**Background**
A specialist maker of small automation cells sells through dealers to workshops that load machines and assemble parts along a bench. Its customers want one robot to serve several stations. The product is a six-axis collaborative robot arm that travels on a bench-mounted rail, with a 3D camera and a two-finger gripper. Dealers install and repair it. Planned volume is 1,000 a year.

**Goals**
- Handle 16 kg, tools included, at 900 mm reach.
- Travel at least 1,200 mm along the bench, at 200 mm/s or more.
- Hold the arm's base at least 240 mm above the bench, to work over trays.
- Turn base and shoulder at 100°/s, the other joints at 150°/s.
- Turn the base and the tool at least 300° each way with the camera fitted.
- Return to a taught point within ±0.1 mm.
- Sense force and torque at the tool in all directions.
- Hold every joint when power fails, yet let a hard push move the arm off a trapped person.
- Let a dealer exchange a joint or its electronics with hand tools.

**Constraints**
- Length on the bench at most 2.4 m at any point of travel, the arm and its hoses aside.
- Complete mass at most 75 kg.
- Supply: 48 V from the maker's existing control box, 350 W in ordinary work.
- Arm sealed to IP54. The rail stands indoors on a dry bench and needs cover from falling dirt only.
- Tool face to ISO 9409-1-50-4-M6.
- Arm base to fit the maker's other stands: four M8 screws on a 170 mm circle.
- Camera supplied: 169 x 122 x 56 mm, 0.95 kg, four M5 threads on 50 x 30 mm, with its own power and Ethernet cables.
- Gripper and manual tool changer supplied; the gripper takes 24 V, 1 A.
- Hardware cost at most 14,000 US dollars, without camera and gripper.

The designer's answer:

**What 16 kg asks of each joint**

The load rarely sits on the tool face, so I put its centre 100 mm beyond. The links are 478 mm and 360 mm, and the wrist adds up to 248 mm to that centre (√(120² + 217²)).

- Shoulder: 16 × 9.81 × 1.086 = 170 N m. The arm's own weight adds an estimated 95 (14.5 kg, centred 0.67 m out), so about 265 N m.
- Elbow: 16 × 9.81 × 0.608 = 95 N m, plus an estimated 34.
- First wrist joint: 16 × 9.81 × 0.248 = 39 N m, plus 2 to 3.
- Base: it lifts nothing. The payload's inertia is 16 × 0.9² = 13 kg m², and reaching 120°/s in half a second takes 54 N m for it.

**Three joint sizes, one layout**

Six different joints would fit the loads most closely, but each would need its own castings, boards and spares. One size throughout would put shoulder-sized joints on the wrist, where their weight loads every other joint. I use three sizes: two large, one medium, three small. This serves the cost aim.

Each joint has a frameless 48 V motor and a hollow 101:1 strain wave gear. At 80% efficiency the motors' 3.2, 1.7 and 0.62 N m become 259, 137 and 50 N m, within the gears' average ratings of 281, 140 and 51. The medium motor uses the large one's laminations in a shorter stack. At 120 and 180°/s the motors turn at 2,020 and 3,030 rpm.

Crossed roller bearings of 142, 110 and 80 mm carry the tilting loads; their moment ratings remain to be confirmed with the supplier. A magnetic encoder on the motor and another on the output close the position loop. The output's 19 bits resolve 2π × 900 / 524,288 = 0.011 mm at full reach.

**Holding without power, and giving way**

A friction brake on each rotor would be bulky and would draw more current. Instead, a spring lifts an 8 mm pin into the path of a three-armed steel star. A solenoid holds the pin down while there is power, at 1 W.

The star is gripped between two friction linings. At the large joint a 324 N disc spring gives 2 × 0.33 × 324 × 0.01775 × 101 = 383 N m at the output. Shims set this to 385 N m ±10%, above the drive's 330 peak and, without friction, below the gear's 433. Medium and small joints slip at 175 and 62 N m. Gear friction adds to all three when the load drives the joint: at 80% that way too, the large one slips at up to 424 / 0.8 = 530 N m and the others at up to 241 and 85, all over their gears' peaks of 433, 204 and 70. The friction must be measured, and the shims chosen for a lower slip.

The price is free play. The rotor may turn almost 120° before an arm meets the pin, which is up to 1.2° at the output, or 19 mm at 900 mm.

**Cast joints, tubular links**

The housings need a room around the motor that opens into a side port. Milling that from solid wastes metal and time. Pressure die casting needs costly tools for 1,000 to 2,000 pieces a year of each shape, and its trapped gas blisters in heat treatment. I choose gravity-cast A356 on a sand core, with barrel walls of 3.5 to 4.5 mm and only ends, seats, necks and holes machined. The elbow bend is made the same way.

The links between are drawn 6061 tubes with turned ends bonded in. The upper one is 110 mm across with a 101.6 mm bore. At its thinner bored ends, 265 N m over 30,200 mm³ is about 9 MPa, even tripled at the keyway little against some 95 in fatigue, so stiffness governs. One-piece cast links would need larger tools and would fix the lengths.

Output flanges are 7075, because short threads and screw heads load them hard. Moulded PC-ABS caps close the joints.

**Moving about 60 kg along the bench**

A toothed belt is cheaper, but it stretches as the arm swings. A 16 mm ball screw yields about 1 mm per 22 kN over its length. Its lead is 20 mm: with 10 mm, 200 mm/s would need 1,200 rpm, which is already the whirling speed of a plain 16 mm bar this long with one end clamped and the other supported. At 250 mm/s the chosen screw turns at 750 rpm.

The 1.27 N m servo gives 1.27 × 2π × 0.9 / 0.020 = 359 N, enough for several m/s². It stands in line with the screw, since the length limit allows it and a belt stage would only add parts.

Two size 15 guides stand 92 mm apart with four blocks. If a large brake slips at its upper limit of 530 N m, that moment alone puts up to 530 / 2 × √(1/0.092² + 1/0.110²) = 3.8 kN on one block, when the arm tips diagonally; the blocks are rated at 11.4 kN.

Rail body, cover and carriage are extrusions, milled only where guides, nut and ends need it. The screw is fixed at the motor end and slides at the other, because the aluminium rail grows more than steel.

The cover spans between the end blocks while the carriage reaches round it. Its own weight bends it 5wL⁴/384EI = 2.4 mm, and its lips start 7.5 mm above the carriage's deck.

A box pedestal of one extrusion and two milled plates lifts the arm's base to 270 mm. A welded box would need machining after welding.

**Tool end**

A 7075 disc with three 8 mm spokes carries the tool plate. Two strain gauge bridges on each spoke give six signals. The camera sits on an extruded bracket 168 mm off the tool axis, so that it passes in front of the second wrist joint.

**Cables through six turning joints**

Power and data run from board to board through 14.4 and 12.6 mm bores, tied on both sides of each joint. With the camera's two cables, 5.7 and 6.2 mm thick, the narrow bores would be more than half full, too tight to twist by 360° each way. These two run outside in a hose and then a sleeve, with a loop at each wrist joint. An energy chain beside the rail brings everything to the pedestal.

**Building and repairing it**

Each joint is built from both ends: rotor and rear plate, gear, output flange, then clutch, brake, board and output encoder. The slip torque is set on a gauge before the board closes it in. Rail, pedestal and foot are put together first, then the arm from base to tool.

Links join by a spigot in a port with radial screws under a rubber ring; the elbow bend has a toothed clamp. A dealer takes off a cap to reach a board, or opens the seams to exchange a joint.

**Check against the brief**

The model below does not yet have the longer hose, the hand release and the 24 V converter asked for here; all must be in it before release.

- 16 kg at 900 mm: not shown, as it hangs on an estimated arm weight and gear efficiency. The tool axis reaches 838 + 120 = 958 mm. The shoulder's margin is only 259 − 157 − 95 = 7 N m with the tool face at 900 mm and the load 100 mm out, and the elbow's 137 − 95 − 34 = 8. Both estimates must be replaced by measurements; if a margin goes, the links must be lighter or the motor stronger. At full stretch the controller allows only 15 kg, and with the load further out, less still. The supplied gripper's 40 N lets a part slip at about 4 kg at a friction of 0.5; with a factor of two it may lift 2 kg, so heavier parts need another tool.
- Travel: met, 1,364 mm between the buffers and about 1,335 mm between the limit switches. Rail speed: 250 mm/s planned, to be tested.
- Base height: met, 270 mm.
- Joint speeds: 120 and 180°/s, to be tested under load. Missed in ordinary work when 16 kg is lifted far out: at 900 mm the shoulder would take (157 + 95) × 1.75 / 0.8 = 550 W for 100°/s, and the elbow with the forearm level (95 + 34) × 2.62 / 0.8 = 420 W for 150°/s. The 234 W left for arm and rail allow at most 43 and 83°/s there, before the motors' own losses. The buyer must say whether short lifts may draw more than 350 W; if not, shoulder and elbow need balancing springs.
- Turning 300° each way: the joints allow 360°. With the camera it is missed in one corner, where the hose bends too tightly with the base far clockwise and the upper arm low behind. The hose to the upper arm must be longer, by a length to be worked out for that corner; its loop will then hang further out, and must be checked for catching on bench, chain or arm in all other positions. The wrist loops also flex tightly near their ends; their life is to be tested. Low arm positions are limited by the rail.
- ±0.1 mm and force sensing: to be tested.
- Holding without power: to be tested, with the pin's timing; each joint first gives by the free play above. Whether that drop may stand is to be asked of the buyer; otherwise the star needs more arms and a faster pin.
- Pushing free: missed close to the shoulder, to be tested further out. It takes 385 / 0.8 / 0.9 = 535 N at full reach and twice that at half reach, before weight helps or hinders. There is no hand release. Base, shoulder and elbow must get a sealed one that works without power and, once let go, lets the joint catch again within its free play. How it reaches the pin, which lies under the solenoid, has to be worked out. A second person has to bear the arm meanwhile, and the force on a loaded pin is to be tested.
- Dealer repair: met, with keys, a small spanner, side cutters for the cable ties and a feeler gauge; a new clutch needs the torque gauge, and the joint must be zeroed again after its output encoder has been off.
- Length: met, 2.17 m with the chain's bend at the far end.
- Mass: met on the estimate of 64.3 kg and about 0.5 for the 24 V converter, to be weighed.
- 48 V: met once the converter is added. The camera, the rail's brake and its limit switches need 24 V, at most 4, 0.3 and 0.04 A, and only 48 V is promised. A bought 5 A converter in its own case, packed with the arm, must stand beside the box and feed all three from its 48 V. 350 W: to be tested. At 90% efficiency the converter takes up to 4.34 × 24 / 0.9 = 116 W, which leaves 234 W for arm and rail. One large joint at rated torque and speed gives 259 × 2.1 = 540 W, so the controller plans ordinary moves within those 234 W.
- IP54: cap gaskets and sealed output bearings are provided, to be tested. The rail is covered from above and open at its sides; nothing may be laid on its cover.
- Tool face, base pattern, camera, changer and gripper: met, with four M6 threads on 50 mm round a 31.5 mm recess, four 8.5 mm holes on 170 mm, four M5 screws on 50 x 30 mm, and 24 V, 1 A at the tool socket.
- Cost: not costed; quotes for all parts must be set against the 14,000 dollars before release. Shared joint parts, gravity casting and extrusions serve it.

design.py (build123d, millimetres) builds the pieces and their assembly, and ends with product, the parts list, where each made piece names the folder of its shop programs. Its other words: bodies: what moves as one, the first standing still; joins: how the copies of a body hold; joints: a tree, each at 0 in the pose drawn; stops: copies that meet at the end of a range; loops: pins that close a linkage; couples: gears, screws, belts and cables; followers: pushed along until they touch; springs: their two ends; order: each copy with the way it comes from, and how far; show: about six seconds of the product at work; stands: false if it is held, hung or bolted down; mounted: what a wall, door or bench holds; yearly: how many are made in a year; spec: the ratings, loads, sizes and flows of such a product; drives: what moves each axis; tools: tool points with their payload; harnesses: wires and cables with their ends, holds and runs, cut to length. Part 1 of 4:

FILE: design.py
import math
from collections import defaultdict
from dataclasses import dataclass, replace
from functools import cache
from typing import NamedTuple

from build123d import *


# ---------------------------------------------------------------- axes
SHOULDER_HEIGHT = 180.7  # mounting face to axis 2
UPPER_ARM = 478.4  # axis 2 to axis 3
FOREARM_LENGTH = 360  # axis 3 to axis 4
WRIST_OFFSET = 174.15  # axis 1 to axis 5, sideways
WRIST_LENGTH = 119.85  # axis 4 to axis 6
TOOL_LENGTH = 116.55  # axis 5 to the tool face
UPPER_OFFSET, FOREARM_OFFSET = 176, 39  # the tubes, sideways from axis 1
POSE = (-14, 22, 101, -21, -53, 77)  # axes 1 to 6, from the upright arm
LIMITS = (360, 360, 160, 360, 360, 360)
RATIO, EFFICIENCY = 101, 0.8  # 200 teeth on the fixed flexspline, 202 in the circular spline
PITCH = {3: 0.5, 4: 0.7, 5: 0.8, 6: 1, 8: 1.25}  # ISO 261 coarse
CLEAR = {3: 3.4, 4: 4.5, 5: 5.5, 6: 6.6, 8: 9}  # ISO 273 medium
PLAY, GLUE, TIGHT = 0.04, 0.06, 0.04  # on the diameter: a pilot, a bonded seat, a press fit
EDGE_BREAK = 0.3  # on cut edges that a hand meets; pieces whose edges no cutter follows are tumbled
K5, J7 = 0.01, 0.01  # bearing seats: over size on a shaft, under size in a bore

# ---------------------------------------------------------------- joint modules
SEAM_GAP, WEAR_RING = 1.2, 0.9  # barrel's end to the next port's face; the PTFE ring between them
BAND_WALL, BAND_GRIP = 2, 0.3  # rubber flat ring: it grips the neck, and presses the PTFE ring onto the barrel's end
SCREW_SUNK = 0.25  # seam screws under the neck's surface
SPIGOT_WALL, SPIGOT_PLAY, PORT_LEDGE = 8, 0.12, 2
FLANGE_HEIGHT, FLANGE_LIP, FLANGE_STEP, DISH_FLOOR, HUB_END = 12, 2, 6, 3, -8  # output flange, inward from the seam
BEARING_WIDTH, SEAL_WIDTH, TUBE_BEARING_WIDTH = 7, 4, 4
DECK_MIDDLE, SLEEVE_WALL, BOSS_D, RIB, CORE_FILLET = 5.5, 4, 9, 4, 1.5  # inside the housing
BOSS_ANGLES = (30, 150, 210, 330)  # rear plate screws, from the side port
# Heights above the rear plate's seat
PLATE_NOSE, PLATE_PILOT, BEARING_Z, PLATE_TOP, PLATE_HUB = -3.4, -1.5, -0.5, 5, 8
STAR_Z, STAR_THICK, LINING, CLUTCH_PLATE, ENCODER_Z, SHAFT_END, TUBE_BEARING_Z = 10.2, 1.9, 0.5, 1.21, 15.1, 21.5, 22.5
CLUTCH_FOOT, CLUTCH_TOP = STAR_Z - LINING - CLUTCH_PLATE, STAR_Z + STAR_THICK + LINING + CLUTCH_PLATE
NUT_THREAD_Z, NUT_PITCH, NUT_RELIEF, KEYWAY, SET_SCREW = 13, 1, 1.5, 4, 6
BOARD_Z, BOARD_THICK, TUBE_TOP, OUTPUT_HUB_TOP, OUTPUT_HUB_D = 30, 1.6, 38.6, 40.5, 30
BOARD_TOP = BOARD_Z + BOARD_THICK
RING_BORE, RING_D, RING_THICK, READER_RADIUS, READER_HEIGHT, READER_GAP = 19.5, 34.5, 1.5, 13.5, 0.9, 0.4  # nonius ring and its iC-MU150
MOTOR_RING_Z, OUTPUT_RING_Z = BOARD_Z - READER_HEIGHT - READER_GAP - RING_THICK, BOARD_TOP + READER_HEIGHT + READER_GAP + RING_THICK  # their steel backs
PRELOAD_GAP, WAVE_SQUEEZE, TUBE_STOP = 1, 0.6, 2  # the wave washer before the front bearing; the flange's lip under the cable tube
SNAP_RING, SNAP_GROOVE, SNAP_DEPTH, SNAP_WIDTH = 1.2, 1.3, 0.6, 2.3
PIN_D, PIN_PLAY, PIN_NECK, PIN_POCKET, PIN_STROKE, PLUNGER_D = 8, 0.1, 3, 5.2, 2.5, 2.5  # brake pin
SPRING_SEAT, PIN_FOOT, SPRING_TOP, PIN_CATCH, PIN_GUIDE, PIN_TOP = 1, 1.5, 7.5, 9.8, 12.6, 16.4
SOLENOID_D, SOLENOID_LENGTH, SOLENOID_THREAD, SOLENOID_NOSE = 16, 16, 9, 5
BRAKE_BLOCK, BRAKE_TOP, BRAKE_LEDGE, BRAKE_SCREWS, STAR_SLOT = (12.7, 31.75), 25, 20.6, (2, 12), (-1.4, 9.55, 12.75)  # from the pin's axis
SINK_SECTION = [(-51, PLATE_TOP), (-33, PLATE_TOP), (-33, 20), (-25, 25), (-25, BOARD_Z - 1), (-44.5, BOARD_Z - 1), (-44.5, 25), (-40, 20), (-40, 8.5), (-51, 8.5)]  # (x, z)
SINK_LENGTH, SINK_SCREWS, GAP_PAD = 22, (-48, 6), 1.2
WIRE_NOTCH, NOTCH_DEPTH, PLUG_NOTCH, TIE_POST = 13, 11, (12, 21), 17  # cable ways in rear plate and board
CAP_PAD, CAP_PAD_WIDTH, CAP_PAD_HEIGHT = 0.7, 0.8, 22  # raised panel on the skirt's tall side; its width in radii
CAP_WALL, CAP_DRAFT, CAP_DOME, CAP_FLOOR, CAP_RECESS = 2.4, 1.2, 1.5, 2, 7
BEAD_BELOW, BEAD_ABOVE, BEAD_IN, BEAD_OUT = 3.2, 1.6, 0.6, 2  # the cap's rim, round the barrel's edge
GASKET, GASKET_SQUEEZED = 3, 2  # closed-cell foam


class Seam(NamedTuple):
    """A spigot in a port, held by radial screws under a rubber flat ring."""
    name: str
    d: float
    spigot: float
    band: float
    thread: int
    screws: int
    screw_length: int

    neck = property(lambda s: s.d - 2 * BAND_WALL)
    depth = property(lambda s: SEAM_GAP + s.band)
    bore = property(lambda s: s.spigot - 2 * SPIGOT_WALL)
    way = property(lambda s: s.spigot - 2 * PORT_LEDGE)


class Shaft(NamedTuple):
    """Diameters of what sits on a rotor shaft; shoulder and elbow share one set."""
    name: str
    journal: float
    bore: float
    bearing: float
    front_seal: float
    cam_seat: float
    seal_seat: float
    deck_seal: float
    tube: float
    tube_bore: float
    tube_bearing: float
    hub: float
    shim: float  # outside of the DIN 988 ring for this journal
    shim_thick: float  # nominal; about 0.2 more or less as chosen at assembly
    pin_radius: float

    shim_z = property(lambda s: ENCODER_Z - s.shim_thick)


class Gear(NamedTuple):
    """Hat-type strain wave gear, high-torque series, with its crossed roller bearing."""
    size: int
    d: float
    circle: float
    thread: int
    screws: int
    screw_length: int
    ring: float
    spline: float
    spline_circle: float
    length: float
    teeth_d: float
    cam: float
    average: float  # N m that it bears without end
    peak: float
    grams: tuple  # outer ring, flexspline, circular spline with inner ring, wave generator


class Motor(NamedTuple):
    """Frameless 48 V kit with 18 slots and 16 poles."""
    d: float
    stack: float
    overhang: float
    gap_d: float
    bore: float
    rim: float
    torque: float
    amps: float
    grams: tuple  # stack, windings, rotor


@dataclass(frozen=True)
class Module:
    """A joint. Its z runs along the axis toward the cap, its x through the side port."""
    name: str
    seam: Seam
    shaft: Shaft
    gear: Gear
    motor: Motor
    out: float  # port axis to the output seam
    port: float  # joint axis to the port's seam
    top: float  # port axis to the cap's crown
    wall: float
    blend: float
    slant: float  # of the cap's rim
    cap_edge: float
    deck: float
    lead_slot: float
    posts: int  # cap screws
    post_radius: float
    post_length: int
    brake_angle: float
    clutch: tuple  # its disc spring's thickness and squeeze
    peak: int  # N m, the controller's limit
    speed: int
    fuse: int = 0  # amps, on the supply that goes on through its shaft

    rated = property(lambda j: min(round(j.motor.torque * RATIO * EFFICIENCY), j.gear.average))
    gear_pocket = property(lambda j: j.gear.d + 0.06)
    r = property(lambda j: j.seam.d / 2)
    rim = property(lambda j: Plane((j.r, 0, j.r + j.blend + 1)).rotated((0, -j.slant, 0)))
    rim_middle = property(lambda j: j.rim.origin.Z - j.r * math.tan(math.radians(j.slant)))
    gear_z = property(lambda j: FLANGE_HEIGHT - j.out)
    seat_z = property(lambda j: j.gear_z + j.gear.length)
    deck_z = property(lambda j: j.seat_z + j.deck)
    floor_z = property(lambda j: j.seat_z + DECK_MIDDLE)
    stack_z = property(lambda j: j.floor_z + 1 + j.motor.overhang)
    stack_top = property(lambda j: j.stack_z + j.motor.stack)
    plate_z = property(lambda j: j.stack_top + j.motor.overhang + 2.5)
    plate_r = property(lambda j: j.r - j.wall - 1)
    boss_radius = property(lambda j: j.motor.d / 2 + BOSS_D / 2)
    cap_seat = property(lambda j: j.plate_z + BOARD_Z + BOARD_THICK + j.post_length)
    lead_angle = property(lambda j: 360 - j.brake_angle)


SHOULDER_SEAM = Seam("Shoulder", d=151, spigot=136, band=11.5, thread=4, screws=24, screw_length=12)  # 580 N a screw when the brake slips; its friction holds 750
ELBOW_SEAM = Seam("Elbow", d=117, spigot=103, band=11.5, thread=4, screws=10, screw_length=12)
FOREARM_SEAM = Seam("Forearm", d=98, spigot=85, band=11.5, thread=4, screws=10, screw_length=12)
WRIST_SEAM = Seam("Wrist", d=90, spigot=78, band=9.5, thread=3, screws=8, screw_length=10)
# Shafts, gears and motors
LARGE = Shaft("Large", journal=30, bore=24, bearing=42, front_seal=37, cam_seat=33, seal_seat=35, deck_seal=42, tube=17, tube_bore=14.4, tube_bearing=23, hub=44, shim=42, shim_thick=0.3, pin_radius=33)
SMALL = Shaft("Small", journal=20, bore=16.5, bearing=32, front_seal=26, cam_seat=23, seal_seat=25, deck_seal=32, tube=15, tube_bore=12.6, tube_bearing=21, hub=38, shim=28, shim_thick=0.5, pin_radius=28.5)
GEAR_32 = Gear(32, d=142, circle=132, thread=5, screws=12, screw_length=35, ring=26, spline=110, spline_circle=100, length=42, teeth_d=81, cam=14, average=281, peak=433, grams=(930, 260, 1390, 340))
GEAR_25 = Gear(25, d=110, circle=102, thread=4, screws=12, screw_length=30, ring=23, spline=85, spline_circle=77, length=34, teeth_d=64, cam=12, average=140, peak=204, grams=(450, 130, 600, 160))
GEAR_17 = Gear(17, d=80, circle=74, thread=3, screws=12, screw_length=25, ring=19, spline=60, spline_circle=54, length=26.5, teeth_d=43, cam=10, average=51, peak=70, grams=(210, 55, 260, 55))
MOTOR_85_LONG = Motor(d=85, stack=30, overhang=5.5, gap_d=63, bore=51, rim=2.2, torque=3.2, amps=13.4, grams=(380, 195, 240))
MOTOR_85_SHORT = MOTOR_85_LONG._replace(stack=16, torque=1.7, amps=11.2, grams=(202, 145, 141))  # the same laminations, stacked to order
MOTOR_60 = Motor(d=60, stack=14, overhang=4, gap_d=43, bore=32, rim=1.6, torque=0.62, amps=5.4, grams=(99, 62, 74))
SLOTS, POLES, AIR_GAP, MAGNET_OVER, BRIM, SPLINE_THREAD = 18, 16, 0.6, 2, 3, 9

SHOULDER = Module("Shoulder", SHOULDER_SEAM, LARGE, GEAR_32, MOTOR_85_LONG, out=(out := 81.7), port=UPPER_OFFSET - out, top=96, wall=4.5, blend=5, slant=12, cap_edge=10,
                  deck=10, lead_slot=12, posts=6, post_radius=65, post_length=30, brake_angle=120, clutch=(0.8, 0.4), peak=330, speed=120)
ELBOW = Module("Elbow", ELBOW_SEAM, LARGE, GEAR_25, MOTOR_85_SHORT, out=63.4, port=74.4, top=81, wall=3.5, blend=3, slant=16, cap_edge=12,
               deck=8, lead_slot=9, posts=4, post_radius=49, post_length=20, brake_angle=90, clutch=(0.6, 0.3), peak=150, speed=180, fuse=12)
WRIST = Module("Wrist", WRIST_SEAM, SMALL, GEAR_17, MOTOR_60, out=(out := 60), port=WRIST_LENGTH - out, top=68, wall=3.5, blend=4, slant=20, cap_edge=14,
               deck=7, lead_slot=9, posts=3, post_radius=36, post_length=15, brake_angle=105, clutch=(0.4, 0.25), peak=54, speed=180, fuse=10)
LONG_WRIST = replace(WRIST, port=WRIST_OFFSET - FOREARM_OFFSET - WRIST.out)  # wrist 2 has the longer port


# ---------------------------------------------------------------- tubes, elbow bend, foot
class Tube(NamedTuple):
    """A drawn tube, skimmed bright, with a turned end bonded into each mouth; one keyway clocks both."""
    d: float
    bore: float
    socket: float
    span: float  # seam to seam
    ends: tuple


BEND_OUT, BEND_PORT, BEND_WALL = UPPER_OFFSET - FOREARM_OFFSET - ELBOW.out, 76, 5
UPPER_TUBE = Tube(110, 101.6, 103, UPPER_ARM - SHOULDER.port - ELBOW.port, (SHOULDER_SEAM, ELBOW_SEAM))
FOREARM_TUBE = Tube(86, 79.4, 80.5, FOREARM_LENGTH - BEND_PORT - WRIST.port, (FOREARM_SEAM, WRIST_SEAM))
FLARE = {SHOULDER_SEAM: 22, ELBOW_SEAM: 8, FOREARM_SEAM: 14, WRIST_SEAM: 6}  # seam to where the flare meets the tube
FLARE_LAND, FLARE_RUN, FLARE_BLEND, TUBE_PILOT, TUBE_END_WALL = 2, 6, 10, 30, 3.5
TUBE_KEY, TUBE_KEY_HEIGHT, TUBE_KEYWAY, TUBE_KEY_Z = 3, 1.2, 1.4, 22  # a dowel in each pilot
# Toothed V-clamp between the elbow's output and the bend
CLAMP_WIDTH, CLAMP_D, CLAMP_NECK, CLAMP_RIB, CLAMP_LAND, CLAMP_FLANK, CLAMP_WAY = 16, 119, 89, 96, 2.5, 30, 78
CLAMP_SPLIT, CLAMP_SCREW_RADIUS, CLAMP_SEAT, CLAMP_BAND = 1, 53.5, 7, 1.5
TEETH, TOOTH_WIDTH, KEY_TOOTH_WIDTH, TOOTH_HEIGHT, TOOTH_BORE, TOOTH_GAP = 12, 7, 10, 1.5, 86, 0.2  # one wider tooth clocks the bend
KEY_TOOTH_PLAY = 0.8  # its gap is so much wider, so that only the like teeth bear
TOOTH_FLANK = 45  # cut by a 90 degree chamfer mill
BEND_START, BEND_END = SEAM_GAP + CLAMP_WIDTH - BEND_OUT, BEND_PORT - FOREARM_SEAM.depth
BEND_ROWS = [  # sections that fan out from the crook: angle, near side, far side, half the width
    (0, BEND_END - ELBOW.r, BEND_END + ELBOW.r, ELBOW.r), (15, 5.5, 126.5, 58.3), (30, 5.9, 136, 57.3), (45, 6.4, 138, 55.2),
    (60, 6.9, 126.5, 52.6), (75, 7.2, 111.3, 50.4), (90, -BEND_START - FOREARM_SEAM.d / 2, FOREARM_SEAM.d / 2 - BEND_START, FOREARM_SEAM.d / 2)]
FOOT_HEIGHT, FOOT_D, FOOT_BORE, FOOT_SKIRT, FOOT_CIRCLE, FOOT_LUG = SHOULDER_HEIGHT - SHOULDER.out, 190, 142, 9, 170, 14
POCKET_D, POCKET_RADIUS, DOWEL_D, DOWEL_DEPTH, DOWEL_SLOT = 34, 93.5, 8, 9, 2  # one dowel seat is a slot
EARTH_RECESS, EARTH_Z, EARTH_RADIUS = 26, 8, 79  # the earth screw, under the inlet
INLET_Z, INLET_FACE, INLET_SPOT, INLET_THREAD, PLUG_THREAD = 38, 82, 32, 20, 23  # M23 hybrid socket with an M20 x 1.5 stem

# ---------------------------------------------------------------- tool flange; z from wrist 3's seam outward
TOOL_FACE = TOOL_LENGTH - WRIST.out
ISO_CIRCLE, ISO_SPIGOT, ISO_SPIGOT_HEIGHT, ISO_RECESS, ISO_RECESS_DEPTH, ISO_DOWEL = 50, 63, 6.5, 31.5, 6.2, 6  # ISO 9409-1-50-4-M6
TOOL_BODY_END, TOOL_GAP = 45, 0.5
LEDGE_Z, FLEXURE_Z, FLEXURE_THICK = 28, 32, 7  # force sensor
FLEXURE_D, FLEXURE_RIM, FLEXURE_HUB, SPOKE, SENSOR_CIRCLE, SENSOR_HUB_CIRCLE, SENSOR_PILOT = 78, 58, 34, 8, 66, 23, 10
SPOKE_ANGLES, WINDOW_CORNER, GAUGE_THICK = (30, 150, 270), 3.5, 0.3
SENSOR_DOWEL, SENSOR_DOWEL_RADIUS, SENSOR_DOWEL_DEPTH, SENSOR_DOWEL_ANGLES = 4, 13, 5, (90, 210, 330)  # they carry wrist 3's torque
SEAL_GROOVE_D, SEAL_GROOVE_Z, SEAL_GROOVE, SEAL_CORD = 74.8, 41.4, 2.65, 2
TOOL_BOARD_R, TOOL_POST, GAUGE_WAY, GAUGE_WAY_RADIUS, TOOL_BUS_PLUG = 36.5, 5, 7, 13.5, (28, 330)
TOOL_TIE = Rot(0, 0, -TOOL_BUS_PLUG[1]) * Pos(8, 0)  # its tie mount
TOOL_NETS = ("AI2", "AI3", "DI1", "DI0", "+24V", "DO1", "DO0", "GND")  # the tool socket's pins
SOCKET_Z, SOCKET_FLAT, SOCKET_FLAT_WIDTH = 20, 42, 12

# ---------------------------------------------------------------- camera and gripper; z from the tool face, y toward the camera
MOUNT_WIDTH, MOUNT_THICK, MOUNT_RECESS, MOUNT_HEEL, MOUNT_KNEE = 78, 10, 2, -37, 50
MOUNT_SEAT, MOUNT_SLOT, MOUNT_SLOT_LENGTH, MOUNT_SLOT_PITCH = 56, 11.5, 90, 24
CAMERA_AT, CAMERA_TILT = (0, 168, -4), 8  # middle of its underside; it passes in front of wrist 2
CAMERA_TIE, CAMERA_TIE_WAY = (-MOUNT_SLOT_PITCH / 2, 102, 1), (0, 1, 0.185)  # on a bar of the strut, so that the cable winds round the tool flange
CAMERA_W, CAMERA_H, CAMERA_DEPTH, CAMERA_SCREWS = 169, 56, 122, (50, 30)
CHANGER_D, CHANGER_HEIGHT, CHANGER_CIRCLE = 71, 16, 61
GRIPPER_W, GRIPPER_THICK, GRIPPER_LENGTH, YOKE_W, YOKE_PLATE, YOKE_PIVOT = 54, 36, 132, 75, 6, 42
FINGER_PIVOT, LINK_PIVOT, FINGER_LENGTH, FINGER_OPEN, FINGER_WIDEST = (18, 108), (7.5, 125), 55, 65, 85
FINGER_W, FINGER_THICK, TIP_THICK, LINK_THICK, TIP_LENGTH, FINGER_PIN, PAD = 15, 26, 14, 6, 56, 4, (2, 16, 24)
HOSE_D, HOSE_FOOT, STRAP_WIDTH, STRAP_THICK, STRAP_PAD = 26, 32, 22, 2.5, 5
SLEEVE_D, SLEEVE_FOOT, SLEEVE_SWIVEL, CABLE_STRAP = 13, 28, 115, 8  # holders of the camera's cables on the wrist

# ---------------------------------------------------------------- rail and pedestal; x from axis 1 as it stands
RAIL_START, RAIL_LENGTH = -520, 1580
RAIL_W, RAIL_FLOOR, RAIL_WALL, RAIL_SIDE, RAIL_GROOVES = 156, 8, 8, 43, (14, 31)
COVER_W, COVER_TOP, COVER_THICK, COVER_LIP = 136, 76, 3, 59  # it spans from end block to end block on its deep lips, which stay clear of the carriage as it sags
COVER_GAP = 3  # to each of the carriage's wings: room for the extrusion's bow
END_BLOCK, SCREW_Z, BUFFER_Y, BUFFER_Z, BUFFER = 20, 36, 46, 48, 20
SWITCH_X, SWITCH_Z, SWITCH_DEPTH, SWITCH_TAIL = 48, 22.5, 14, 16  # from each end: a guide block passes 1 mm from it, 15 mm before the buffers
BENCH_Y, BENCH_PITCH = 59.3, 150  # two rows of M6 button screws into the bench
GUIDE_Y, GUIDE_Z, GUIDE_W, GUIDE_LENGTH, BLOCK_TOP, BLOCK_X, BLOCK_HOLES = 46, 12, 15, 1560, 40, 55, 26  # size 15 profile rails
GUIDE_PITCH, GUIDE_SINK, BLOCK_W = 60, 5.3, 34
GUIDE_EDGE, BLOCK_EDGE, END_DOWEL, END_DOWEL_Y, END_DOWEL_DEPTH = 2.5, 4, 5, 30, 8  # milled datum edges, and the end blocks' dowels
SCREW_D, SCREW_LEAD, NUT_D, NUT_LENGTH, NUT_FLANGE, NUT_CIRCLE = 16, 20, 32, 45, 10, 42  # the long lead keeps the screw under its whirling speed
FIXED_BEARING, IDLE_BEARING, DRIVE_END, JOURNAL = (12, 32, 15.9), (10, 26, 8), (10, 15), 34
IDLE_JOURNAL, IDLE_FLOAT = 11, 2  # the idle bearing slides in its seat, as the aluminium rail grows more than the screw
CIRCLIP_GROOVE, CIRCLIP_SLOT, CIRCLIP_THICK = 9.6, 1.1, 1  # DIN 471 10 x 1, which keeps it on its journal
CIRCLIP_BACK, CIRCLIP_LUG, CIRCLIP_LUG_W, CIRCLIP_HOLE, CIRCLIP_GAP = 1.8, 3.3, 3, 1.5, 2.4
SERVO_W, SERVO_LENGTH, SERVO_PILOT, SERVO_CIRCLE, SERVO_SHAFT, BELL_LENGTH, BELL_FLOOR = 60, 156, 50, 70, (14, 30), 67, 8
CARRIAGE_LENGTH, CARRIAGE_TOP, CARRIAGE_DECK, CARRIAGE_BOSS = 176, 85, 51.5, 28
SIDE_HOLES, SIDE_HOLE_Z = (-72, -30, 30, 72), 62
PEDESTAL_W, PEDESTAL_PLATE, PEDESTAL_HEIGHT = 190, 15, 185
COLUMN_W, COLUMN_WALL, COLUMN_SCREWS, WING_Y = 178, 5, 160, 77
COLUMN_LINES, COLUMN_LINE = (-18, 18), 1.2  # V-grooves down each face
FOOT_Z = CARRIAGE_TOP + PEDESTAL_HEIGHT
CHAIN_Y, CHAIN_W, CHAIN_H, CHAIN_PITCH = 165, 73, 35, 46
CHAIN_START, CHAIN_UPPER, CHAIN_BEND, CHAIN_LINKS = 50, 17, 7, 39  # first pin; links in the upper run, hinges in the bend, links in all
SHEET = 3.04


# ================================================================ sketches and holes that many pieces use
def outline(*corners):
    """A turned half section as (radius, z, radius of the arc that ends there), from corners (diameter, z) and (diameter, z, chamfer); a negative chamfer is a radius."""
    points, spots = [], [Vector(c[0] / 2, c[1]) for c in corners]
    for k, (corner, spot) in enumerate(zip(corners, spots)):
        if len(corner) == 2:
            points.append((spot.X, spot.Y, 0))
            continue
        back, on = (spots[k - 1] - spot).normalized(), (spots[(k + 1) % len(spots)] - spot).normalized()
        size = corner[2] if corner[2] > 0 else -corner[2] / math.tan(math.radians(back.get_angle(on)) / 2)
        start, end = spot + back * size, spot + on * size
        points += [(start.X, start.Y, 0), (end.X, end.Y, math.copysign(min(corner[2], 0), back.cross(on).Z))]
    return points


def half_section(points, plane=Plane.XZ):
    with BuildSketch(plane) as sketch:
        with BuildLine():
            for start, end in zip(points[-1:] + points, points):
                RadiusArc(start[:2], end[:2], end[2]) if end[2] else Line(start[:2], end[:2])
        make_face()
    return sketch.sketch


def ring_outline(bore, d, z0, z1):
    return outline((bore, z0), (d, z0), (d, z1), (bore, z1))


def ring(bore, d, z0, z1, plane=Plane.XZ):
    return half_section(ring_outline(bore, d, z0, z1), plane)


def turned(points):
    with BuildPart() as piece:
        revolve(half_section(points), Axis.Z)
    return piece.part


def polar(radius, angles, z=0.0, down=False):
    return [Rot(0, 0, a) * Pos(radius, 0, z) * Rot(180 * down, 0, 0) for a in angles]


def even(count, start=0.5):
    return [360 * (k + start) / count for k in range(count)]


def grid(dx, dy, z=0.0, down=False):
    return [Pos(a * dx / 2, b * dy / 2, z) * Rot(180 * down, 0, 0) for a, b in ((1, 1), (-1, 1), (-1, -1), (1, -1))]


def frame(origin, z, x):
    return Plane(origin, x_dir=x, z_dir=z).location


def mirrored(half):
    """A section that is symmetric about its second axis, from its right half."""
    return half + [(-u, v) for u, v in reversed(half)]


class Holes(NamedTuple):
    """Like holes; each place has its z out of the mouth. kind: drilled, reamed or tapped go through; blind is tapped, dowel is reamed, pin is reamed down to the drill's point, flat is a counterbore."""
    what: str
    places: list
    d: float
    depth: float
    kind: str = "drilled"
    sink: float = 0
    fine: float = 0

    pitch = property(lambda h: h.fine or PITCH[h.d])
    drill = property(lambda h: round(h.d - h.pitch + 0.01, 1) if h.kind in ("tapped", "blind") else round(h.d - 0.2, 1) if h.kind in ("reamed", "dowel", "pin") else h.d)
    drill_depth = property(lambda h: h.depth + (3 * h.pitch if h.kind == "blind" else 1 if h.kind == "dowel" else 0))


def drills(*sets):
    """The room that sets of holes take."""
    rooms = []
    for h in sets:
        mouth = [(h.sink + 0.4, 0.2), (h.d, (h.d - h.sink) / 2)] if h.sink else [(h.d, 0.2)]
        end = [(h.drill, -h.depth), (h.drill, -h.drill_depth), (0, -h.drill_depth - 0.3 * h.drill)] if h.drill_depth > h.depth else [(0, -h.depth - 0.3 * h.drill * (h.kind == "pin"))]
        room = turned(outline((0, 0.2), *mouth, (h.d, -h.depth), *end))
        rooms += [place * room for place in h.places]
    return rooms


UP, DOWN = (Align.CENTER, Align.CENTER, Align.MIN), (Align.CENTER, Align.CENTER, Align.MAX)
FLIP = Rot(180, 0, 0)


# ================================================================ seams
def seam_places(seam, d):
    """The radial screws' places on diameter d; z = 0 is the seam, the port lies below it."""
    return [p * Rot(0, 90, 0) for p in polar(d / 2, even(seam.screws), -SEAM_GAP - seam.band / 2)]


def port_holes(seam, seat):
    return Holes("seam screws", [seat * p for p in seam_places(seam, seam.neck)], CLEAR[seam.thread], (seam.neck - seam.spigot) / 2 + 0.5, sink=2.24 * seam.thread + 2 * SCREW_SUNK)


def spigot_holes(seam):
    return Holes("seam threads", seam_places(seam, seam.spigot), seam.thread, SPIGOT_WALL + 0.3, "tapped")


def port_seat(distance):
    return frame((distance, 0, 0), (1, 0, 0), (0, 0, 1))


def flat_ring_outline(seam):
    bore, top = seam.neck - 2 * BAND_GRIP, BAND_GRIP - WEAR_RING
    return outline((bore, -seam.depth), (seam.d, -seam.depth, -0.5), (seam.d, top, -0.5), (bore, top))


def make_flat_ring(seam):
    return turned(flat_ring_outline(seam))


def wear_ring_outline(j):
    return ring_outline(j.seam.spigot + 0.2, j.seam.d - 0.6, -WEAR_RING, -PLAY)


def make_wear_ring(j):
    return turned(wear_ring_outline(j))


# ================================================================ housing and cap
def housing_skin(j, stock=0.0):
    """Barrel and side port, blended; the cap's end is cut aslant."""
    with BuildPart() as skin:
        Cylinder(j.r, 3 * j.top, rotation=(0, 0, 180))
        with Locations(Plane.YZ):
            Cylinder(j.r - 0.5, j.port - SEAM_GAP + stock, align=UP, rotation=(0, 0, 90))
        fillet([e for e in skin.edges() if e.geom_type not in (GeomType.CIRCLE, GeomType.LINE)], j.blend)
        split(bisect_by=Plane.XY.offset(-j.out - stock))
        split(bisect_by=j.rim.offset(stock), keep=Keep.BOTTOM)
    return skin.part


def housing_room(j, stock=0.0):
    """The cored room above the gear deck, round the motor sleeve and out through the port"""
    with BuildPart() as deck:
        with BuildSketch(Plane.XY.offset(j.deck_z)) as sleeve:
            Circle(j.motor.d / 2 + SLEEVE_WALL)
            with Locations(*[p * Rot(0, 0, 180) for p in polar(j.boss_radius, BOSS_ANGLES)]):
                Circle(BOSS_D / 2)
            fillet([v for v in sleeve.vertices() if abs(v.Y) > 0.01], 2 * CORE_FILLET)
        extrude(amount=j.plate_z - j.deck_z + stock)
        foot = deck.edges().group_by(Axis.Z)[0]
        with Locations((0, 0, j.deck_z)):
            Cylinder(j.r, j.top, align=DOWN, rotation=(0, 0, 180))
        fillet(foot, CORE_FILLET)
        with Locations((-j.r / 2, 0, j.deck_z)):
            Box(j.r, RIB, j.plate_z - j.deck_z - 3, align=UP)
    with BuildPart() as room:
        with Locations((0, 0, j.deck_z)):
            Cylinder(j.r - j.wall, j.top + 10 - j.deck_z, align=UP, rotation=(0, 0, 180))
        with Locations(Plane.YZ):
            Cylinder(j.seam.way / 2, j.port + 15, align=UP, rotation=(0, 0, 90))
        add(deck.part, mode=Mode.SUBTRACT)
        with Locations(*polar(j.motor.d / 2, [j.lead_angle], j.stack_top)):  # way out for the motor's leads
            Box(4 * SLEEVE_WALL, j.lead_slot, j.plate_z - j.stack_top + 3, align=UP)
    return room.part


def housing_bores(j, stock=0.0):
    """Gear pocket, deck seal seat and stator seat, less the machining stock"""
    s, less = j.shaft, 2 * stock
    seal = [(s.seal_seat + 3 - less, j.seat_z - stock)] if stock else [(s.deck_seal, j.seat_z, 0.4), (s.deck_seal, j.seat_z + SEAL_WIDTH), (s.seal_seat + 3, j.seat_z + SEAL_WIDTH)]
    mouth = [(0, -j.out - 20), (j.gear_pocket - less, -j.out - 20)] if stock else [(0, -j.out), (j.gear_pocket + 0.8, -j.out), (j.gear_pocket, 0.4 - j.out)]
    top = [(j.motor.d - less, j.plate_z + 5), (0, j.plate_z + 5)] if stock else [(j.motor.d, j.plate_z - 0.4), (j.motor.d + 0.8, j.plate_z), (0, j.plate_z)]
    relief = j.motor.d - 2 - less
    return outline(*mouth, (j.gear_pocket - less, j.seat_z - stock), *seal, (s.seal_seat + 3 - less, j.floor_z + stock), (relief, j.floor_z + stock),
                   (relief, j.stack_z + stock), (j.motor.d - less, j.stack_z + stock), *top)


def housing_holes(j):
    return (Holes("gear screws", polar(j.gear.circle / 2, even(j.gear.screws), j.seat_z, down=True), j.gear.thread, j.deck, "tapped"),
            Holes("rear plate screws", polar(j.boss_radius, BOSS_ANGLES, j.plate_z), 3, 8, "blind"),
            port_holes(j.seam, port_seat(j.port)))


def port_cuts(seam, distance):
    """Neck for the flat ring, and bore for the spigot with its lead-in, about x."""
    along_x, floor, face = Plane((0, 0, 0), x_dir=(0, 0, 1), z_dir=(0, 1, 0)), distance - seam.depth, distance - SEAM_GAP
    bore = outline((0, floor), (seam.spigot, floor), (seam.spigot, face - 0.4), (seam.spigot + 0.8, face), (0, face))
    return ring(seam.neck, seam.d + 2, floor, distance, along_x), half_section(bore, along_x)


def make_housing(j):
    with BuildPart() as housing:
        add(housing_skin(j))
        add(housing_room(j), mode=Mode.SUBTRACT)
        revolve(half_section(housing_bores(j)), Axis.Z, mode=Mode.SUBTRACT)
        for cut in port_cuts(j.seam, j.port):
            revolve(cut, Axis.X, mode=Mode.SUBTRACT)
        add(drills(*housing_holes(j)), mode=Mode.SUBTRACT)
    return housing.part


def cap_outline(j, inset):
    """A tapered skirt, a round edge and a low dome with a flat middle."""
    low = 2 * j.rim_middle - j.rim.origin.Z - 5
    d, crown = j.seam.d + 2.2 - 2 * inset, j.top - inset
    taper = 2 * (crown - CAP_DOME - low) * math.tan(math.radians(CAP_DRAFT))
    return outline((0, low), (d, low), (d - taper, crown - CAP_DOME, inset - j.cap_edge), (0.7 * j.r, crown, inset - 300), (0, crown))


def cap_notches(j, width, z):
    """Drafted slots from each cap screw outward."""
    with BuildPart() as notch:
        with BuildSketch(Plane.XY.offset(z)):
            SlotCenterPoint((j.post_radius + 10, 0), (j.post_radius, 0), width)
        extrude(amount=j.top - z + 1, taper=-3)
    return [Rot(0, 0, a) * notch.part for a in even(j.posts)]


def cap_bead(j, over, start, end):
    """A drafted disc that stands over the barrel's radius, between two planes parallel to the rim."""
    with BuildPart() as bead:
        for lift in (start, end):
            r = j.r + over - lift * math.tan(math.radians(2))
            with BuildSketch(Pos(0, 0, (GASKET_SQUEEZED + lift) / math.cos(math.radians(j.slant))) * gasket_place(j)):
                Ellipse(r / math.cos(math.radians(j.slant)), r)
        loft(ruled=True)
    return bead.part


def cap_skin(j):
    with BuildPart() as skin:
        revolve(half_section(cap_outline(j, -CAP_PAD)), Axis.Z)
        with Locations((-j.r, 0, 2 * j.rim_middle - j.rim.origin.Z + CAP_PAD_HEIGHT)):
            Box(j.r, CAP_PAD_WIDTH * j.r, j.top, align=DOWN, mode=Mode.INTERSECT)
        revolve(half_section(cap_outline(j, 0)), Axis.Z)
        split(bisect_by=j.rim)
        add(cap_bead(j, BEAD_OUT, -BEAD_BELOW, BEAD_ABOVE))
        add(cap_notches(j, CAP_RECESS, j.cap_seat + CAP_FLOOR), mode=Mode.SUBTRACT)
        with Locations(*polar(j.post_radius, even(j.posts), j.cap_seat)):
            Cylinder(CLEAR[3] / 2, CAP_FLOOR, align=UP, mode=Mode.SUBTRACT)
    return skin.part


def cap_room(j):
    with BuildPart() as room:
        revolve(half_section(cap_outline(j, CAP_WALL)), Axis.Z)
        split(bisect_by=j.rim)
        add(cap_notches(j, CAP_RECESS + 3.6, j.cap_seat), mode=Mode.SUBTRACT)
        add(cap_bead(j, BEAD_IN, -BEAD_BELOW - 1, 0))
    return room.part


def make_cap(j):
    with BuildPart() as cap:
        add(cap_skin(j))
        add(cap_room(j), mode=Mode.SUBTRACT)
    return cap.part


def gasket_place(j):
    return Pos(0, 0, j.rim_middle) * Rot(0, -j.slant, 0)


def make_gasket(j):
    with BuildPart() as gasket:
        with BuildSketch():
            for r, mode in ((j.r, Mode.ADD), (j.r - j.wall, Mode.SUBTRACT)):
                Ellipse(r / math.cos(math.radians(j.slant)), r, mode=mode)
        extrude(amount=GASKET)
    return gasket.part


# ================================================================ output side; z = 0 at the seam
CLAMP_MIDDLE = -SEAM_GAP - CLAMP_WIDTH / 2
CLAMP_RISE = (CLAMP_RIB - CLAMP_NECK) / 2 * math.tan(math.radians(CLAMP_FLANK))
WASHER_Z = FLANGE_HEIGHT - BEARING_WIDTH - PRELOAD_GAP
FRONT_SEAL_Z = WASHER_Z - SEAL_WIDTH - 0.5


def output_flange_outline(j):
    s, seam = j.shaft, j.seam
    if j is ELBOW:
        face = CLAMP_MIDDLE - TOOTH_HEIGHT / 2
        end = [(s.tube_bore, HUB_END, -1.5), (TOOTH_BORE, HUB_END), (TOOTH_BORE, face), (CLAMP_RIB, face), (CLAMP_RIB, CLAMP_MIDDLE + CLAMP_LAND),
               (CLAMP_NECK, CLAMP_MIDDLE + CLAMP_LAND + CLAMP_RISE), (CLAMP_NECK, -SEAM_GAP), (seam.spigot - SPIGOT_PLAY, -SEAM_GAP)]
    else:
        end = [(s.tube_bore, HUB_END, -1.5), (seam.bore, HUB_END), (seam.bore, -seam.depth), (seam.spigot - SPIGOT_PLAY, -seam.depth, 0.5)]
    return outline(*end, (seam.spigot - SPIGOT_PLAY, FLANGE_STEP, 0.5), (j.gear.spline + 6, FLANGE_STEP, -1), (j.gear.spline + 6, FLANGE_HEIGHT + FLANGE_LIP, 0.5),
                   (j.gear.spline, FLANGE_HEIGHT + FLANGE_LIP, 0.4), (j.gear.spline, FLANGE_HEIGHT), (s.bearing + PLAY / 2, FLANGE_HEIGHT, 0.4), (s.bearing + PLAY / 2, WASHER_Z),
                   (s.front_seal, WASHER_Z, 0.4), (s.front_seal, FRONT_SEAL_Z), (s.tube, FRONT_SEAL_Z, 0.4), (s.tube, HUB_END + TUBE_STOP), (s.tube_bore, HUB_END + TUBE_STOP))


def output_flange_holes(j):
    places = lambda z: polar(j.gear.spline_circle / 2, even(j.gear.screws, 0), z, down=True)
    through = Holes("gear screws", places(DISH_FLOOR), CLEAR[j.gear.thread], FLANGE_HEIGHT - DISH_FLOOR)
    return through, Holes("screw heads", places(HUB_END), 7.6, DISH_FLOOR - HUB_END, "flat") if j is ELBOW else spigot_holes(j.seam)


def flange_hub(j):
    return j.shaft.bearing + 4


def tooth_widths(key_play=0.0):
    return [(angle, KEY_TOOTH_WIDTH + key_play if k == 0 else TOOTH_WIDTH) for k, angle in enumerate(even(TEETH))]


def clamp_teeth(z0, z1, key_play=0.0):
    """The bend's teeth between two heights over the clamp's middle, where they have their named width."""
    lean = math.tan(math.radians(TOOTH_FLANK))
    with BuildPart() as teeth:
        for angle, width in tooth_widths(key_play):
            with BuildSketch(Plane.YZ.rotated((0, 0, angle)).offset(TOOTH_BORE / 2 - 2)):
                Polygon(*mirrored([(width / 2 - z0 * lean, z0), (width / 2 - z1 * lean, z1)]), align=None)
            extrude(amount=(CLAMP_RIB - TOOTH_BORE) / 2 + 4)
    return teeth.part


def make_output_flange(j):
    with BuildPart() as flange:
        revolve(half_section(output_flange_outline(j)), Axis.Z)
        if j is ELBOW:
            with Locations((0, 0, CLAMP_MIDDLE)):
                add(clamp_teeth(-TOOTH_HEIGHT / 2, TOOTH_HEIGHT / 2, KEY_TOOTH_PLAY), mode=Mode.SUBTRACT)
        else:
            revolve(ring(flange_hub(j), j.seam.bore, HUB_END, DISH_FLOOR), Axis.Z, mode=Mode.SUBTRACT)
        add(drills(*output_flange_holes(j)), mode=Mode.SUBTRACT)
    return flange.part


def cable_tube_outline(j):
    s, foot, top = j.shaft, HUB_END + TUBE_STOP, j.out + j.plate_z + TUBE_TOP
    return outline((s.tube_bore, foot, 0.4), (s.tube - PLAY, foot, 0.3), (s.tube - PLAY, top, 0.3), (s.tube_bore, top, 0.4))


def make_cable_tube(j):
    """Lines the spinning shaft, and carries the output's angle back to the board."""
    return turned(cable_tube_outline(j))


def race_outline(g, d):
    """The 90 degree raceway of the crossed rollers, from the gear's output face."""
    middle, size = g.length - (g.ring + BRIM) / 2, g.size / 9
    return [(d, middle - size), (d + 2 * size, middle), (d, middle + size)]


def make_output_bearing(j):
    g = j.gear
    with BuildPart() as outer:
        revolve(half_section(outline((g.d - PLAY, g.length - BRIM), (g.d - PLAY, g.length - g.ring, 0.4), (g.spline + 3.1, g.length - g.ring), *race_outline(g, g.spline + 3.1), (g.spline + 3.1, g.length - BRIM))), Axis.Z)
        with Locations(*polar(g.circle / 2, even(g.screws), g.length)):
            Hole(CLEAR[g.thread] / 2)
    return outer.part


def make_flexspline(j):
    g = j.gear
    with BuildPart() as hat:
        revolve(half_section(outline((g.teeth_d - 1.4, 1), (g.teeth_d, 1), (g.teeth_d, g.length - 1.6), (g.spline + 5, g.length - 1.6), (g.spline + 5, g.length - BRIM), (g.d - PLAY, g.length - BRIM),
                                     (g.d - PLAY, g.length, 0.4), (g.spline + 5, g.length), (g.spline + 5, g.length - 0.9), (g.teeth_d - 1.4, g.length - 0.9))), Axis.Z)
        with Locations(*polar(g.circle / 2, even(g.screws), g.length)):
            Hole(CLEAR[g.thread] / 2)
    return hat.part


def spline_holes(g):
    return Holes("output threads", polar(g.spline_circle / 2, even(g.screws, 0), down=True), g.thread, SPLINE_THREAD, "tapped")


def make_circular_spline(j):
    g = j.gear
    with BuildPart() as spline:
        revolve(half_section(outline((g.teeth_d + 0.2, 0), (g.spline - PLAY, 0, 0.5), (g.spline - PLAY, g.length - g.ring), (g.spline + 3, g.length - g.ring), *race_outline(g, g.spline + 3),
                                     (g.spline + 3, g.length - BRIM), (g.teeth_d + 3, g.length - BRIM), (g.teeth_d + 3, g.cam + 1), (g.teeth_d + 0.2, g.cam + 1))), Axis.Z)
        add(drills(spline_holes(g)), mode=Mode.SUBTRACT)
    return spline.part


def make_wave_generator(j):
    g, bore = j.gear, j.shaft.cam_seat
    return turned(outline((bore, 1), (g.teeth_d - 1.5, 1, 0.4), (g.teeth_d - 1.5, g.cam - 2, 0.4), (bore + 8, g.cam - 2), (bore + 8, g.cam + 1), (bore, g.cam + 1, 0.4)))


# ================================================================ motor and rotor shaft
def make_stator(j):
    m = j.motor
    with BuildPart() as stack:
        revolve(ring(m.gap_d, m.d - GLUE, 0, m.stack), Axis.Z)
        with PolarLocations(m.gap_d / 2, SLOTS):
            Box(2.4, 1.2, m.stack, align=UP, mode=Mode.SUBTRACT)
    return stack.part


def make_windings(j):
    m = j.motor
    inner, outer = m.gap_d + 2.6, m.d - 2 * m.rim
    with BuildPart() as windings:
        for z0, z1 in ((0, -m.overhang), (m.stack, m.stack + m.overhang)):
            revolve(half_section(outline((inner, z0), (outer, z0), (outer, z1, 1), (inner, z1, 1))), Axis.Z)
    return windings.part


def make_rotor(j):
    m = j.motor
    with BuildPart() as rotor:
        revolve(half_section(outline((m.bore, -MAGNET_OVER, 0.4), (m.gap_d - 2 * AIR_GAP, -MAGNET_OVER), (m.gap_d - 2 * AIR_GAP, m.stack + MAGNET_OVER), (m.bore, m.stack + MAGNET_OVER))), Axis.Z)
        with PolarLocations(m.gap_d / 2 - AIR_GAP, POLES):
            Box(4, 0.5, 3 * m.stack, mode=Mode.SUBTRACT)
    return rotor.part


def rotor_shaft_outline(j):
    s, m = j.shaft, j.motor
    front, cam, collar, rear = j.gear_z - BEARING_WIDTH - PRELOAD_GAP - SEAL_WIDTH, j.gear_z + j.gear.cam + 1, j.stack_z - MAGNET_OVER, j.plate_z + SHAFT_END
    return outline((s.bore, front), (s.journal + K5, front, 0.5), (s.journal + K5, j.gear_z), (s.cam_seat + TIGHT, j.gear_z, 0.3), (s.cam_seat + TIGHT, cam), (s.seal_seat, cam, 0.3),
                   (s.seal_seat, collar - 2), (m.bore + 3, collar - 2), (m.bore + 3, collar), (m.bore - GLUE, collar), (m.bore - GLUE, j.stack_top + MAGNET_OVER, 0.5),
                   (s.journal + 3, j.stack_top + MAGNET_OVER), (s.journal + 3, j.plate_z + BEARING_Z), (s.journal + K5, j.plate_z + BEARING_Z), (s.journal + K5, j.plate_z + NUT_THREAD_Z - 0.4),
                   (s.journal, j.plate_z + NUT_THREAD_Z), (s.journal, rear, 0.6), (s.bore, rear))


def keyway_floor(s):
    return (s.journal + s.bore) / 4


def make_rotor_shaft(j):
    with BuildPart() as shaft:
        revolve(half_section(rotor_shaft_outline(j)), Axis.Z)
        with BuildSketch(Plane.ZX.offset(keyway_floor(j.shaft))):  # for the clutch plates' tabs
            SlotCenterPoint((j.plate_z + SHAFT_END, 0), (j.plate_z + CLUTCH_FOOT, 0), KEYWAY)
        extrude(amount=KEYWAY, mode=Mode.SUBTRACT)
    return shaft.part


def ball_track(bore, d, width, play):
    land, ball = bore + 0.32 * (d - bore) + play, 0.16 * (d - bore) + play / 4
    return [(land, 0), (land, width / 2 - ball), (land + 2 * ball, width / 2), (land, width / 2 + ball), (land, width)]


def make_inner_ring(bore, d, width):
    return turned(outline((bore, 0, 0.3), *ball_track(bore, d, width, 0), (bore, width, 0.3)))


def make_outer_ring(bore, d, width):
    return turned(outline((d, 0, 0.3), (d, width, 0.3), *ball_track(bore, d, width, 0.06)[::-1]))


def make_shaft_seal(bore, d):
    return turned(outline((bore + 2, 0), (d + 0.2, 0, 0.3), (d + 0.2, SEAL_WIDTH, 0.3), (d - 1.8, SEAL_WIDTH), (d - 1.8, 1.2), (bore + 2.8, 1.2), (bore + 1.6, 3.4), (bore, 3.4), (bore, 2.6)))


def make_wave_washer(s):
    """Drawn at its free height."""
    thick, r, middle = round(s.bearing / 100, 1), s.bearing / 2 - 0.2, PRELOAD_GAP / 2
    rise = (PRELOAD_GAP + WAVE_SQUEEZE - thick) / 2
    wave = [(k * (r - 1.3) / 2, middle + rise * (-1) ** k) for k in range(-3, 4)]
    with BuildPart() as washer:
        with BuildSketch(Plane.XZ):
            with BuildLine():
                sides = [Spline([(x, z + side * thick / 2) for x, z in wave], tangents=[(1, 0)] * len(wave)) for side in (-1, 1)]
                for end in (0, 1):
                    Line(sides[0] @ end, sides[1] @ end)
            make_face()
        extrude(amount=r + 1, both=True)
        revolve(ring(s.bearing - 5.6, 2 * r, -PRELOAD_GAP, 2 * PRELOAD_GAP), Axis.Z, mode=Mode.INTERSECT)
    return washer.part


def make_snap_ring(s):
    d = s.bearing + 2 * SNAP_DEPTH
    with BuildPart() as clip:
        revolve(ring(d - 2 * SNAP_WIDTH, d, -SNAP_RING, 0), Axis.Z, 335)
    return clip.part


def lead_notch(j):
    """The way at the rim for the motor's leads."""
    with BuildSketch() as notch:
        with Locations(*polar(j.plate_r, [j.lead_angle])):
            SlotOverall(2 * NOTCH_DEPTH, WIRE_NOTCH)
    return notch.sketch

def rear_plate_outline(j, groove=True):
    """The rear bearing stands between a lip and a snap ring, and takes the wave generator's thrust both ways."""
    s, lip, seat = j.shaft, BEARING_Z + BEARING_WIDTH, j.shaft.bearing + PLAY / 2
    root, edge = s.bearing + 2 * SNAP_DEPTH, BEARING_Z - SNAP_GROOVE
    return outline((seat, PLATE_NOSE, 0.3), (s.bearing + 6, PLATE_NOSE, 0.3), (s.bearing + 6, PLATE_PILOT), (j.motor.d - PLAY, PLATE_PILOT, 0.3), (j.motor.d - PLAY, 0), (2 * j.plate_r, 0, 0.3),
                   (2 * j.plate_r, PLATE_TOP, 0.3), (s.bearing + 6, PLATE_TOP), (s.bearing + 6, PLATE_HUB, 0.5), (s.bearing - 4, PLATE_HUB), (s.bearing - 4, lip), (seat, lip),
                   *[(seat, BEARING_Z), (root, BEARING_Z), (root, edge), (seat, edge)] * groove)


def brake_place(j):
    return polar(j.shaft.pin_radius, [j.brake_angle])[0]


def pair(x, y, z):
    return [Pos(x, side * y, z) for side in (-1, 1)]


def rear_plate_holes(j):
    through = PLATE_TOP - PLATE_PILOT
    return (Holes("plate screws", polar(j.boss_radius, BOSS_ANGLES, PLATE_TOP), CLEAR[3], PLATE_TOP),
            Holes("standoffs and heat sink", polar(j.post_radius, even(j.posts), PLATE_TOP) + pair(*SINK_SCREWS, PLATE_TOP) * (j.shaft is LARGE), 3, through, "tapped"),
            Holes("brake block", [brake_place(j) * p for p in pair(*BRAKE_SCREWS, PLATE_TOP)], 4, through, "tapped"),
            Holes("seat of the pin's spring", [brake_place(j) * Pos(0, 0, PLATE_TOP)], PIN_D + 1, PLATE_TOP - SPRING_SEAT, "flat"))


def make_rear_plate(j):
    with BuildPart() as plate:
        revolve(half_section(rear_plate_outline(j)), Axis.Z)
        extrude(lead_notch(j), PLATE_TOP, both=True, mode=Mode.SUBTRACT)
        add(drills(*rear_plate_holes(j)), mode=Mode.SUBTRACT)
    return plate.part


# ================================================================ brake and encoders; z from the rear plate's seat
# The star has a friction lining on each face, between two plates that are keyed to the rotor shaft. The encoder hub is a nut that runs down
# onto the shaft's end. Shim rings under it, chosen in steps of 0.05 on a torque gauge, set the disc spring to 324, 146 and 73 N at shoulder,
# elbow and wrist. The joints then slip at 385, 175 and 62 N m, to within 10%: over the drives' peak torque, and under the gears'.
# A hard push moves an unpowered joint; there is no hand release.
# The arm is drawn under power: the solenoid holds the pin down, and the star's arms pass its neck. Without power the spring (2.5 N)
# lifts the pin across the star in 3.8 ms; at 3030 rpm the gap between two arms lasts 4.8 ms.
def brake_collar_outline(s):
    foot = BEARING_Z + BEARING_WIDTH
    return outline((s.journal + 0.1, foot, 0.3), (s.journal + 3.4, foot), (s.journal + 3.4, CLUTCH_FOOT - 1.2), (s.journal + 7, CLUTCH_FOOT - 1.2), (s.journal + 7, CLUTCH_FOOT), (s.journal + 0.1, CLUTCH_FOOT))


def make_brake_collar(s):
    return turned(brake_collar_outline(s))


def make_clutch_plate(s):
    with BuildPart() as plate:
        with BuildSketch():
            Circle(s.journal / 2 + 5.5)
            Circle(s.journal / 2 + 0.15, mode=Mode.SUBTRACT)
            with Locations((0, keyway_floor(s) + 0.15)):
                Rectangle(KEYWAY - 0.25, 3, align=(Align.CENTER, Align.MIN))
        extrude(amount=CLUTCH_PLATE)
    return plate.part


def make_clutch_lining(s):
    return turned(ring_outline(s.journal + 1, s.journal + 10, 0, LINING))


def make_brake_star(s):
    tip = s.pin_radius - PIN_NECK / 2 - 0.5
    with BuildPart() as star:
        with BuildSketch() as plan:
            Circle(s.journal / 2 + 6)
            with PolarLocations(tip / 2, 3, start_angle=60):
                Rectangle(tip + 1, 8)
            Circle(tip, mode=Mode.INTERSECT)
            fillet([v for v in plan.vertices() if math.hypot(v.X, v.Y) < tip - 1 and abs(v.Y) > 0.01], 3)
            Circle(s.journal / 2 + 0.15, mode=Mode.SUBTRACT)
        extrude(amount=STAR_THICK)
    return star.part


def make_clutch_spring(j):
    """A disc spring at its free height; its outer edge bears on the upper clutch plate. It is set where its force still rises with the squeeze."""
    (thick, squeeze), bore, d = j.clutch, j.shaft.journal + 0.4, j.shaft.journal + 10
    foot, top = -squeeze / 2, j.shaft.shim_z - CLUTCH_TOP + squeeze / 2
    return turned(outline((bore, top - thick), (d, foot), (d, foot + thick), (bore, top)))


def make_clutch_shim(s):
    return turned(ring_outline(s.journal + 0.1, s.shim, 0, s.shim_thick))


def encoder_hub_outline(s, threaded=True):
    bore, way, rim = s.journal if threaded else s.journal - NUT_PITCH, s.tube_bearing - 3.5, MOTOR_RING_Z + 1
    relief = [(bore + 0.6, SHAFT_END), (bore + 0.6, SHAFT_END - NUT_RELIEF), (bore, SHAFT_END - NUT_RELIEF)] if threaded else [(bore, SHAFT_END)]
    return outline((bore, ENCODER_Z, 0.1 + (s.journal - bore) / 2), (s.hub, ENCODER_Z, 0.5), (s.hub, rim, 0.3), (RING_D + GLUE, rim, 0.3), (RING_D + GLUE, MOTOR_RING_Z),
                   (s.tube_bearing - J7, MOTOR_RING_Z, 0.3), (s.tube_bearing - J7, TUBE_BEARING_Z), (way, TUBE_BEARING_Z), (way, SHAFT_END), *relief)


def encoder_hub_holes(s):
    return Holes("set screw", [Pos(s.hub / 2, 0, (ENCODER_Z + SHAFT_END - NUT_RELIEF) / 2) * Rot(0, 90, 0)], 3, (s.hub - s.journal) / 2 + 0.8, "tapped")


def make_encoder_hub(s):
    with BuildPart() as hub:
        revolve(half_section(encoder_hub_outline(s)), Axis.Z)
        add(drills(encoder_hub_holes(s)), mode=Mode.SUBTRACT)
    return hub.part


def output_hub_outline(s):
    """Set on the cable tube over a feeler gauge; its round lip guards the wires from the tube's end."""
    foot, lip = OUTPUT_RING_Z - RING_THICK + 0.2, TUBE_TOP + 0.4
    return outline((s.tube, foot, 0.3), (RING_BORE - GLUE, foot, 0.3), (RING_BORE - GLUE, OUTPUT_RING_Z), (OUTPUT_HUB_D, OUTPUT_RING_Z), (OUTPUT_HUB_D, OUTPUT_HUB_TOP, -1),
                   (s.tube_bore, OUTPUT_HUB_TOP, -1.2), (s.tube_bore, lip), (s.tube, lip))


def output_hub_holes(s):
    return Holes("set screws", [p * Rot(0, 90, 0) for p in polar(OUTPUT_HUB_D / 2, (0, 90), OUTPUT_RING_Z + 2.4)], 3, (OUTPUT_HUB_D - s.tube) / 2 + 0.8, "tapped")


def make_output_hub(s):
    with BuildPart() as hub:
        revolve(half_section(output_hub_outline(s)), Axis.Z)
        add(drills(output_hub_holes(s)), mode=Mode.SUBTRACT)
    return hub.part


def make_encoder_ring():
    """Two tracks of 32 and 31 pole pairs give 19 bits a turn. The motor's ring faces the board from below, the output's from above;
    with poles 1.5 wide, each gives the other's reader under 1% of its field."""
    return turned(outline((RING_BORE, 0, 0.3), (RING_D, 0, 0.3), (RING_D, RING_THICK), (RING_BORE, RING_THICK)))


def brake_pin_outline(neck=True):
    d = PIN_D - PIN_PLAY
    return outline((PIN_POCKET, PIN_FOOT), (d, PIN_FOOT, 0.3), *[(d, PIN_CATCH), (PIN_NECK, PIN_CATCH), (PIN_NECK, PIN_GUIDE), (d, PIN_GUIDE)] * neck, (d, PIN_TOP, 0.3), (0, PIN_TOP), (0, SPRING_TOP), (PIN_POCKET, SPRING_TOP))


def make_brake_pin():
    return turned(brake_pin_outline())


SPRING_WIRE, SPRING_D, SPRING_COILS, SPRING_FREE = 0.4, 4.8, 8, 13


def make_pin_spring():
    return turned(ring_outline(SPRING_D - 2 * SPRING_WIRE, SPRING_D, 0, SPRING_TOP - SPRING_SEAT))


def brake_block_holes():
    top, height = [Pos(0, 0, BRAKE_TOP)], BRAKE_TOP - PLATE_TOP
    return (Holes("block screws", pair(*BRAKE_SCREWS, BRAKE_LEDGE), CLEAR[4], BRAKE_LEDGE - PLATE_TOP), Holes("pin guide", top, PIN_D, height, "reamed"),
            Holes("solenoid", top, SOLENOID_THREAD, SOLENOID_NOSE + 1.5, "tapped", fine=1))


def make_brake_block():
    """One reamed steel bore guides the pin below and above the star, and backs it where the star strikes."""
    with BuildPart() as block:
        with Locations((0, 0, PLATE_TOP)):
            Box(*BRAKE_BLOCK, BRAKE_TOP - PLATE_TOP, align=UP)
        with Locations((STAR_SLOT[0], 0, STAR_SLOT[1])):
            Box(*BRAKE_BLOCK, STAR_SLOT[2] - STAR_SLOT[1], align=(Align.MAX, Align.CENTER, Align.MIN), mode=Mode.SUBTRACT)
        with Locations(*pair(0, SOLENOID_D, BRAKE_LEDGE)):  # ledges for the screws' heads
            Box(SOLENOID_D, SOLENOID_D, BRAKE_TOP, align=UP, mode=Mode.SUBTRACT)
        add(drills(*brake_block_holes()), mode=Mode.SUBTRACT)
    return block.part


def make_brake_solenoid():
    nose, top = BRAKE_TOP - SOLENOID_NOSE, BRAKE_TOP + SOLENOID_LENGTH
    return turned(outline((PLUNGER_D + 0.1, nose), (SOLENOID_THREAD, nose), (SOLENOID_THREAD, BRAKE_TOP), (SOLENOID_D, BRAKE_TOP), (SOLENOID_D, top, 0.5), (0, top),
                          (0, top - 2), (7.1, top - 2), (7.1, BRAKE_TOP + 3), (PLUNGER_D + 0.1, BRAKE_TOP + 3)))


def make_solenoid_plunger():
    top = BRAKE_TOP + SOLENOID_LENGTH - 2 - PIN_STROKE
    return turned(outline((0, PIN_TOP), (PLUNGER_D, PIN_TOP), (PLUNGER_D, BRAKE_TOP + 3), (7, BRAKE_TOP + 3), (7, top), (0, top)))


def heat_sink_holes():
    top = SINK_SECTION[-1][1]
    return Holes("heat sink screws", pair(*SINK_SCREWS, top), CLEAR[3], top - PLATE_TOP)


def make_heat_sink():
    """Leads the 5 W of the bridge from the board's underside into the rear plate."""
    with BuildPart() as sink:
        with BuildSketch(Plane.XZ):
            Polygon(*SINK_SECTION, align=None)
        extrude(amount=SINK_LENGTH / 2, both=True)
        add(drills(heat_sink_holes()), mode=Mode.SUBTRACT)
    return sink.part


def make_gap_pad():
    (inner, z), (outer, _) = SINK_SECTION[4:6]
    with BuildPart() as pad:
        with Locations(((inner + outer) / 2, 0, z)):
            Box(inner - outer, SINK_LENGTH, GAP_PAD, align=UP)
    return pad.part


def make_tie_post():
    with BuildPart() as post:
        Cylinder(3, TIE_POST, align=UP)
        with BuildSketch(Plane.XY.offset(TIE_POST)):
            SlotOverall(13, 4, rotation=90)
        extrude(amount=-2)
        Cylinder(1.5, 8, align=UP, mode=Mode.SUBTRACT)
    return post.part


class Plugs(NamedTuple):
    """Where a drive board has its sockets, x along their rows, and its tie posts, x along the wires."""
    port_power: Location
    port_data: Location
    port_tie: Location
    shaft_power: Location
    shaft_data: Location
    shaft_tie: Location
    brake: Location
    motor: Location


def spot(radius, angle, turn=0):
    return Rot(0, 0, angle) * Pos(radius, 0) * Rot(0, 0, turn)
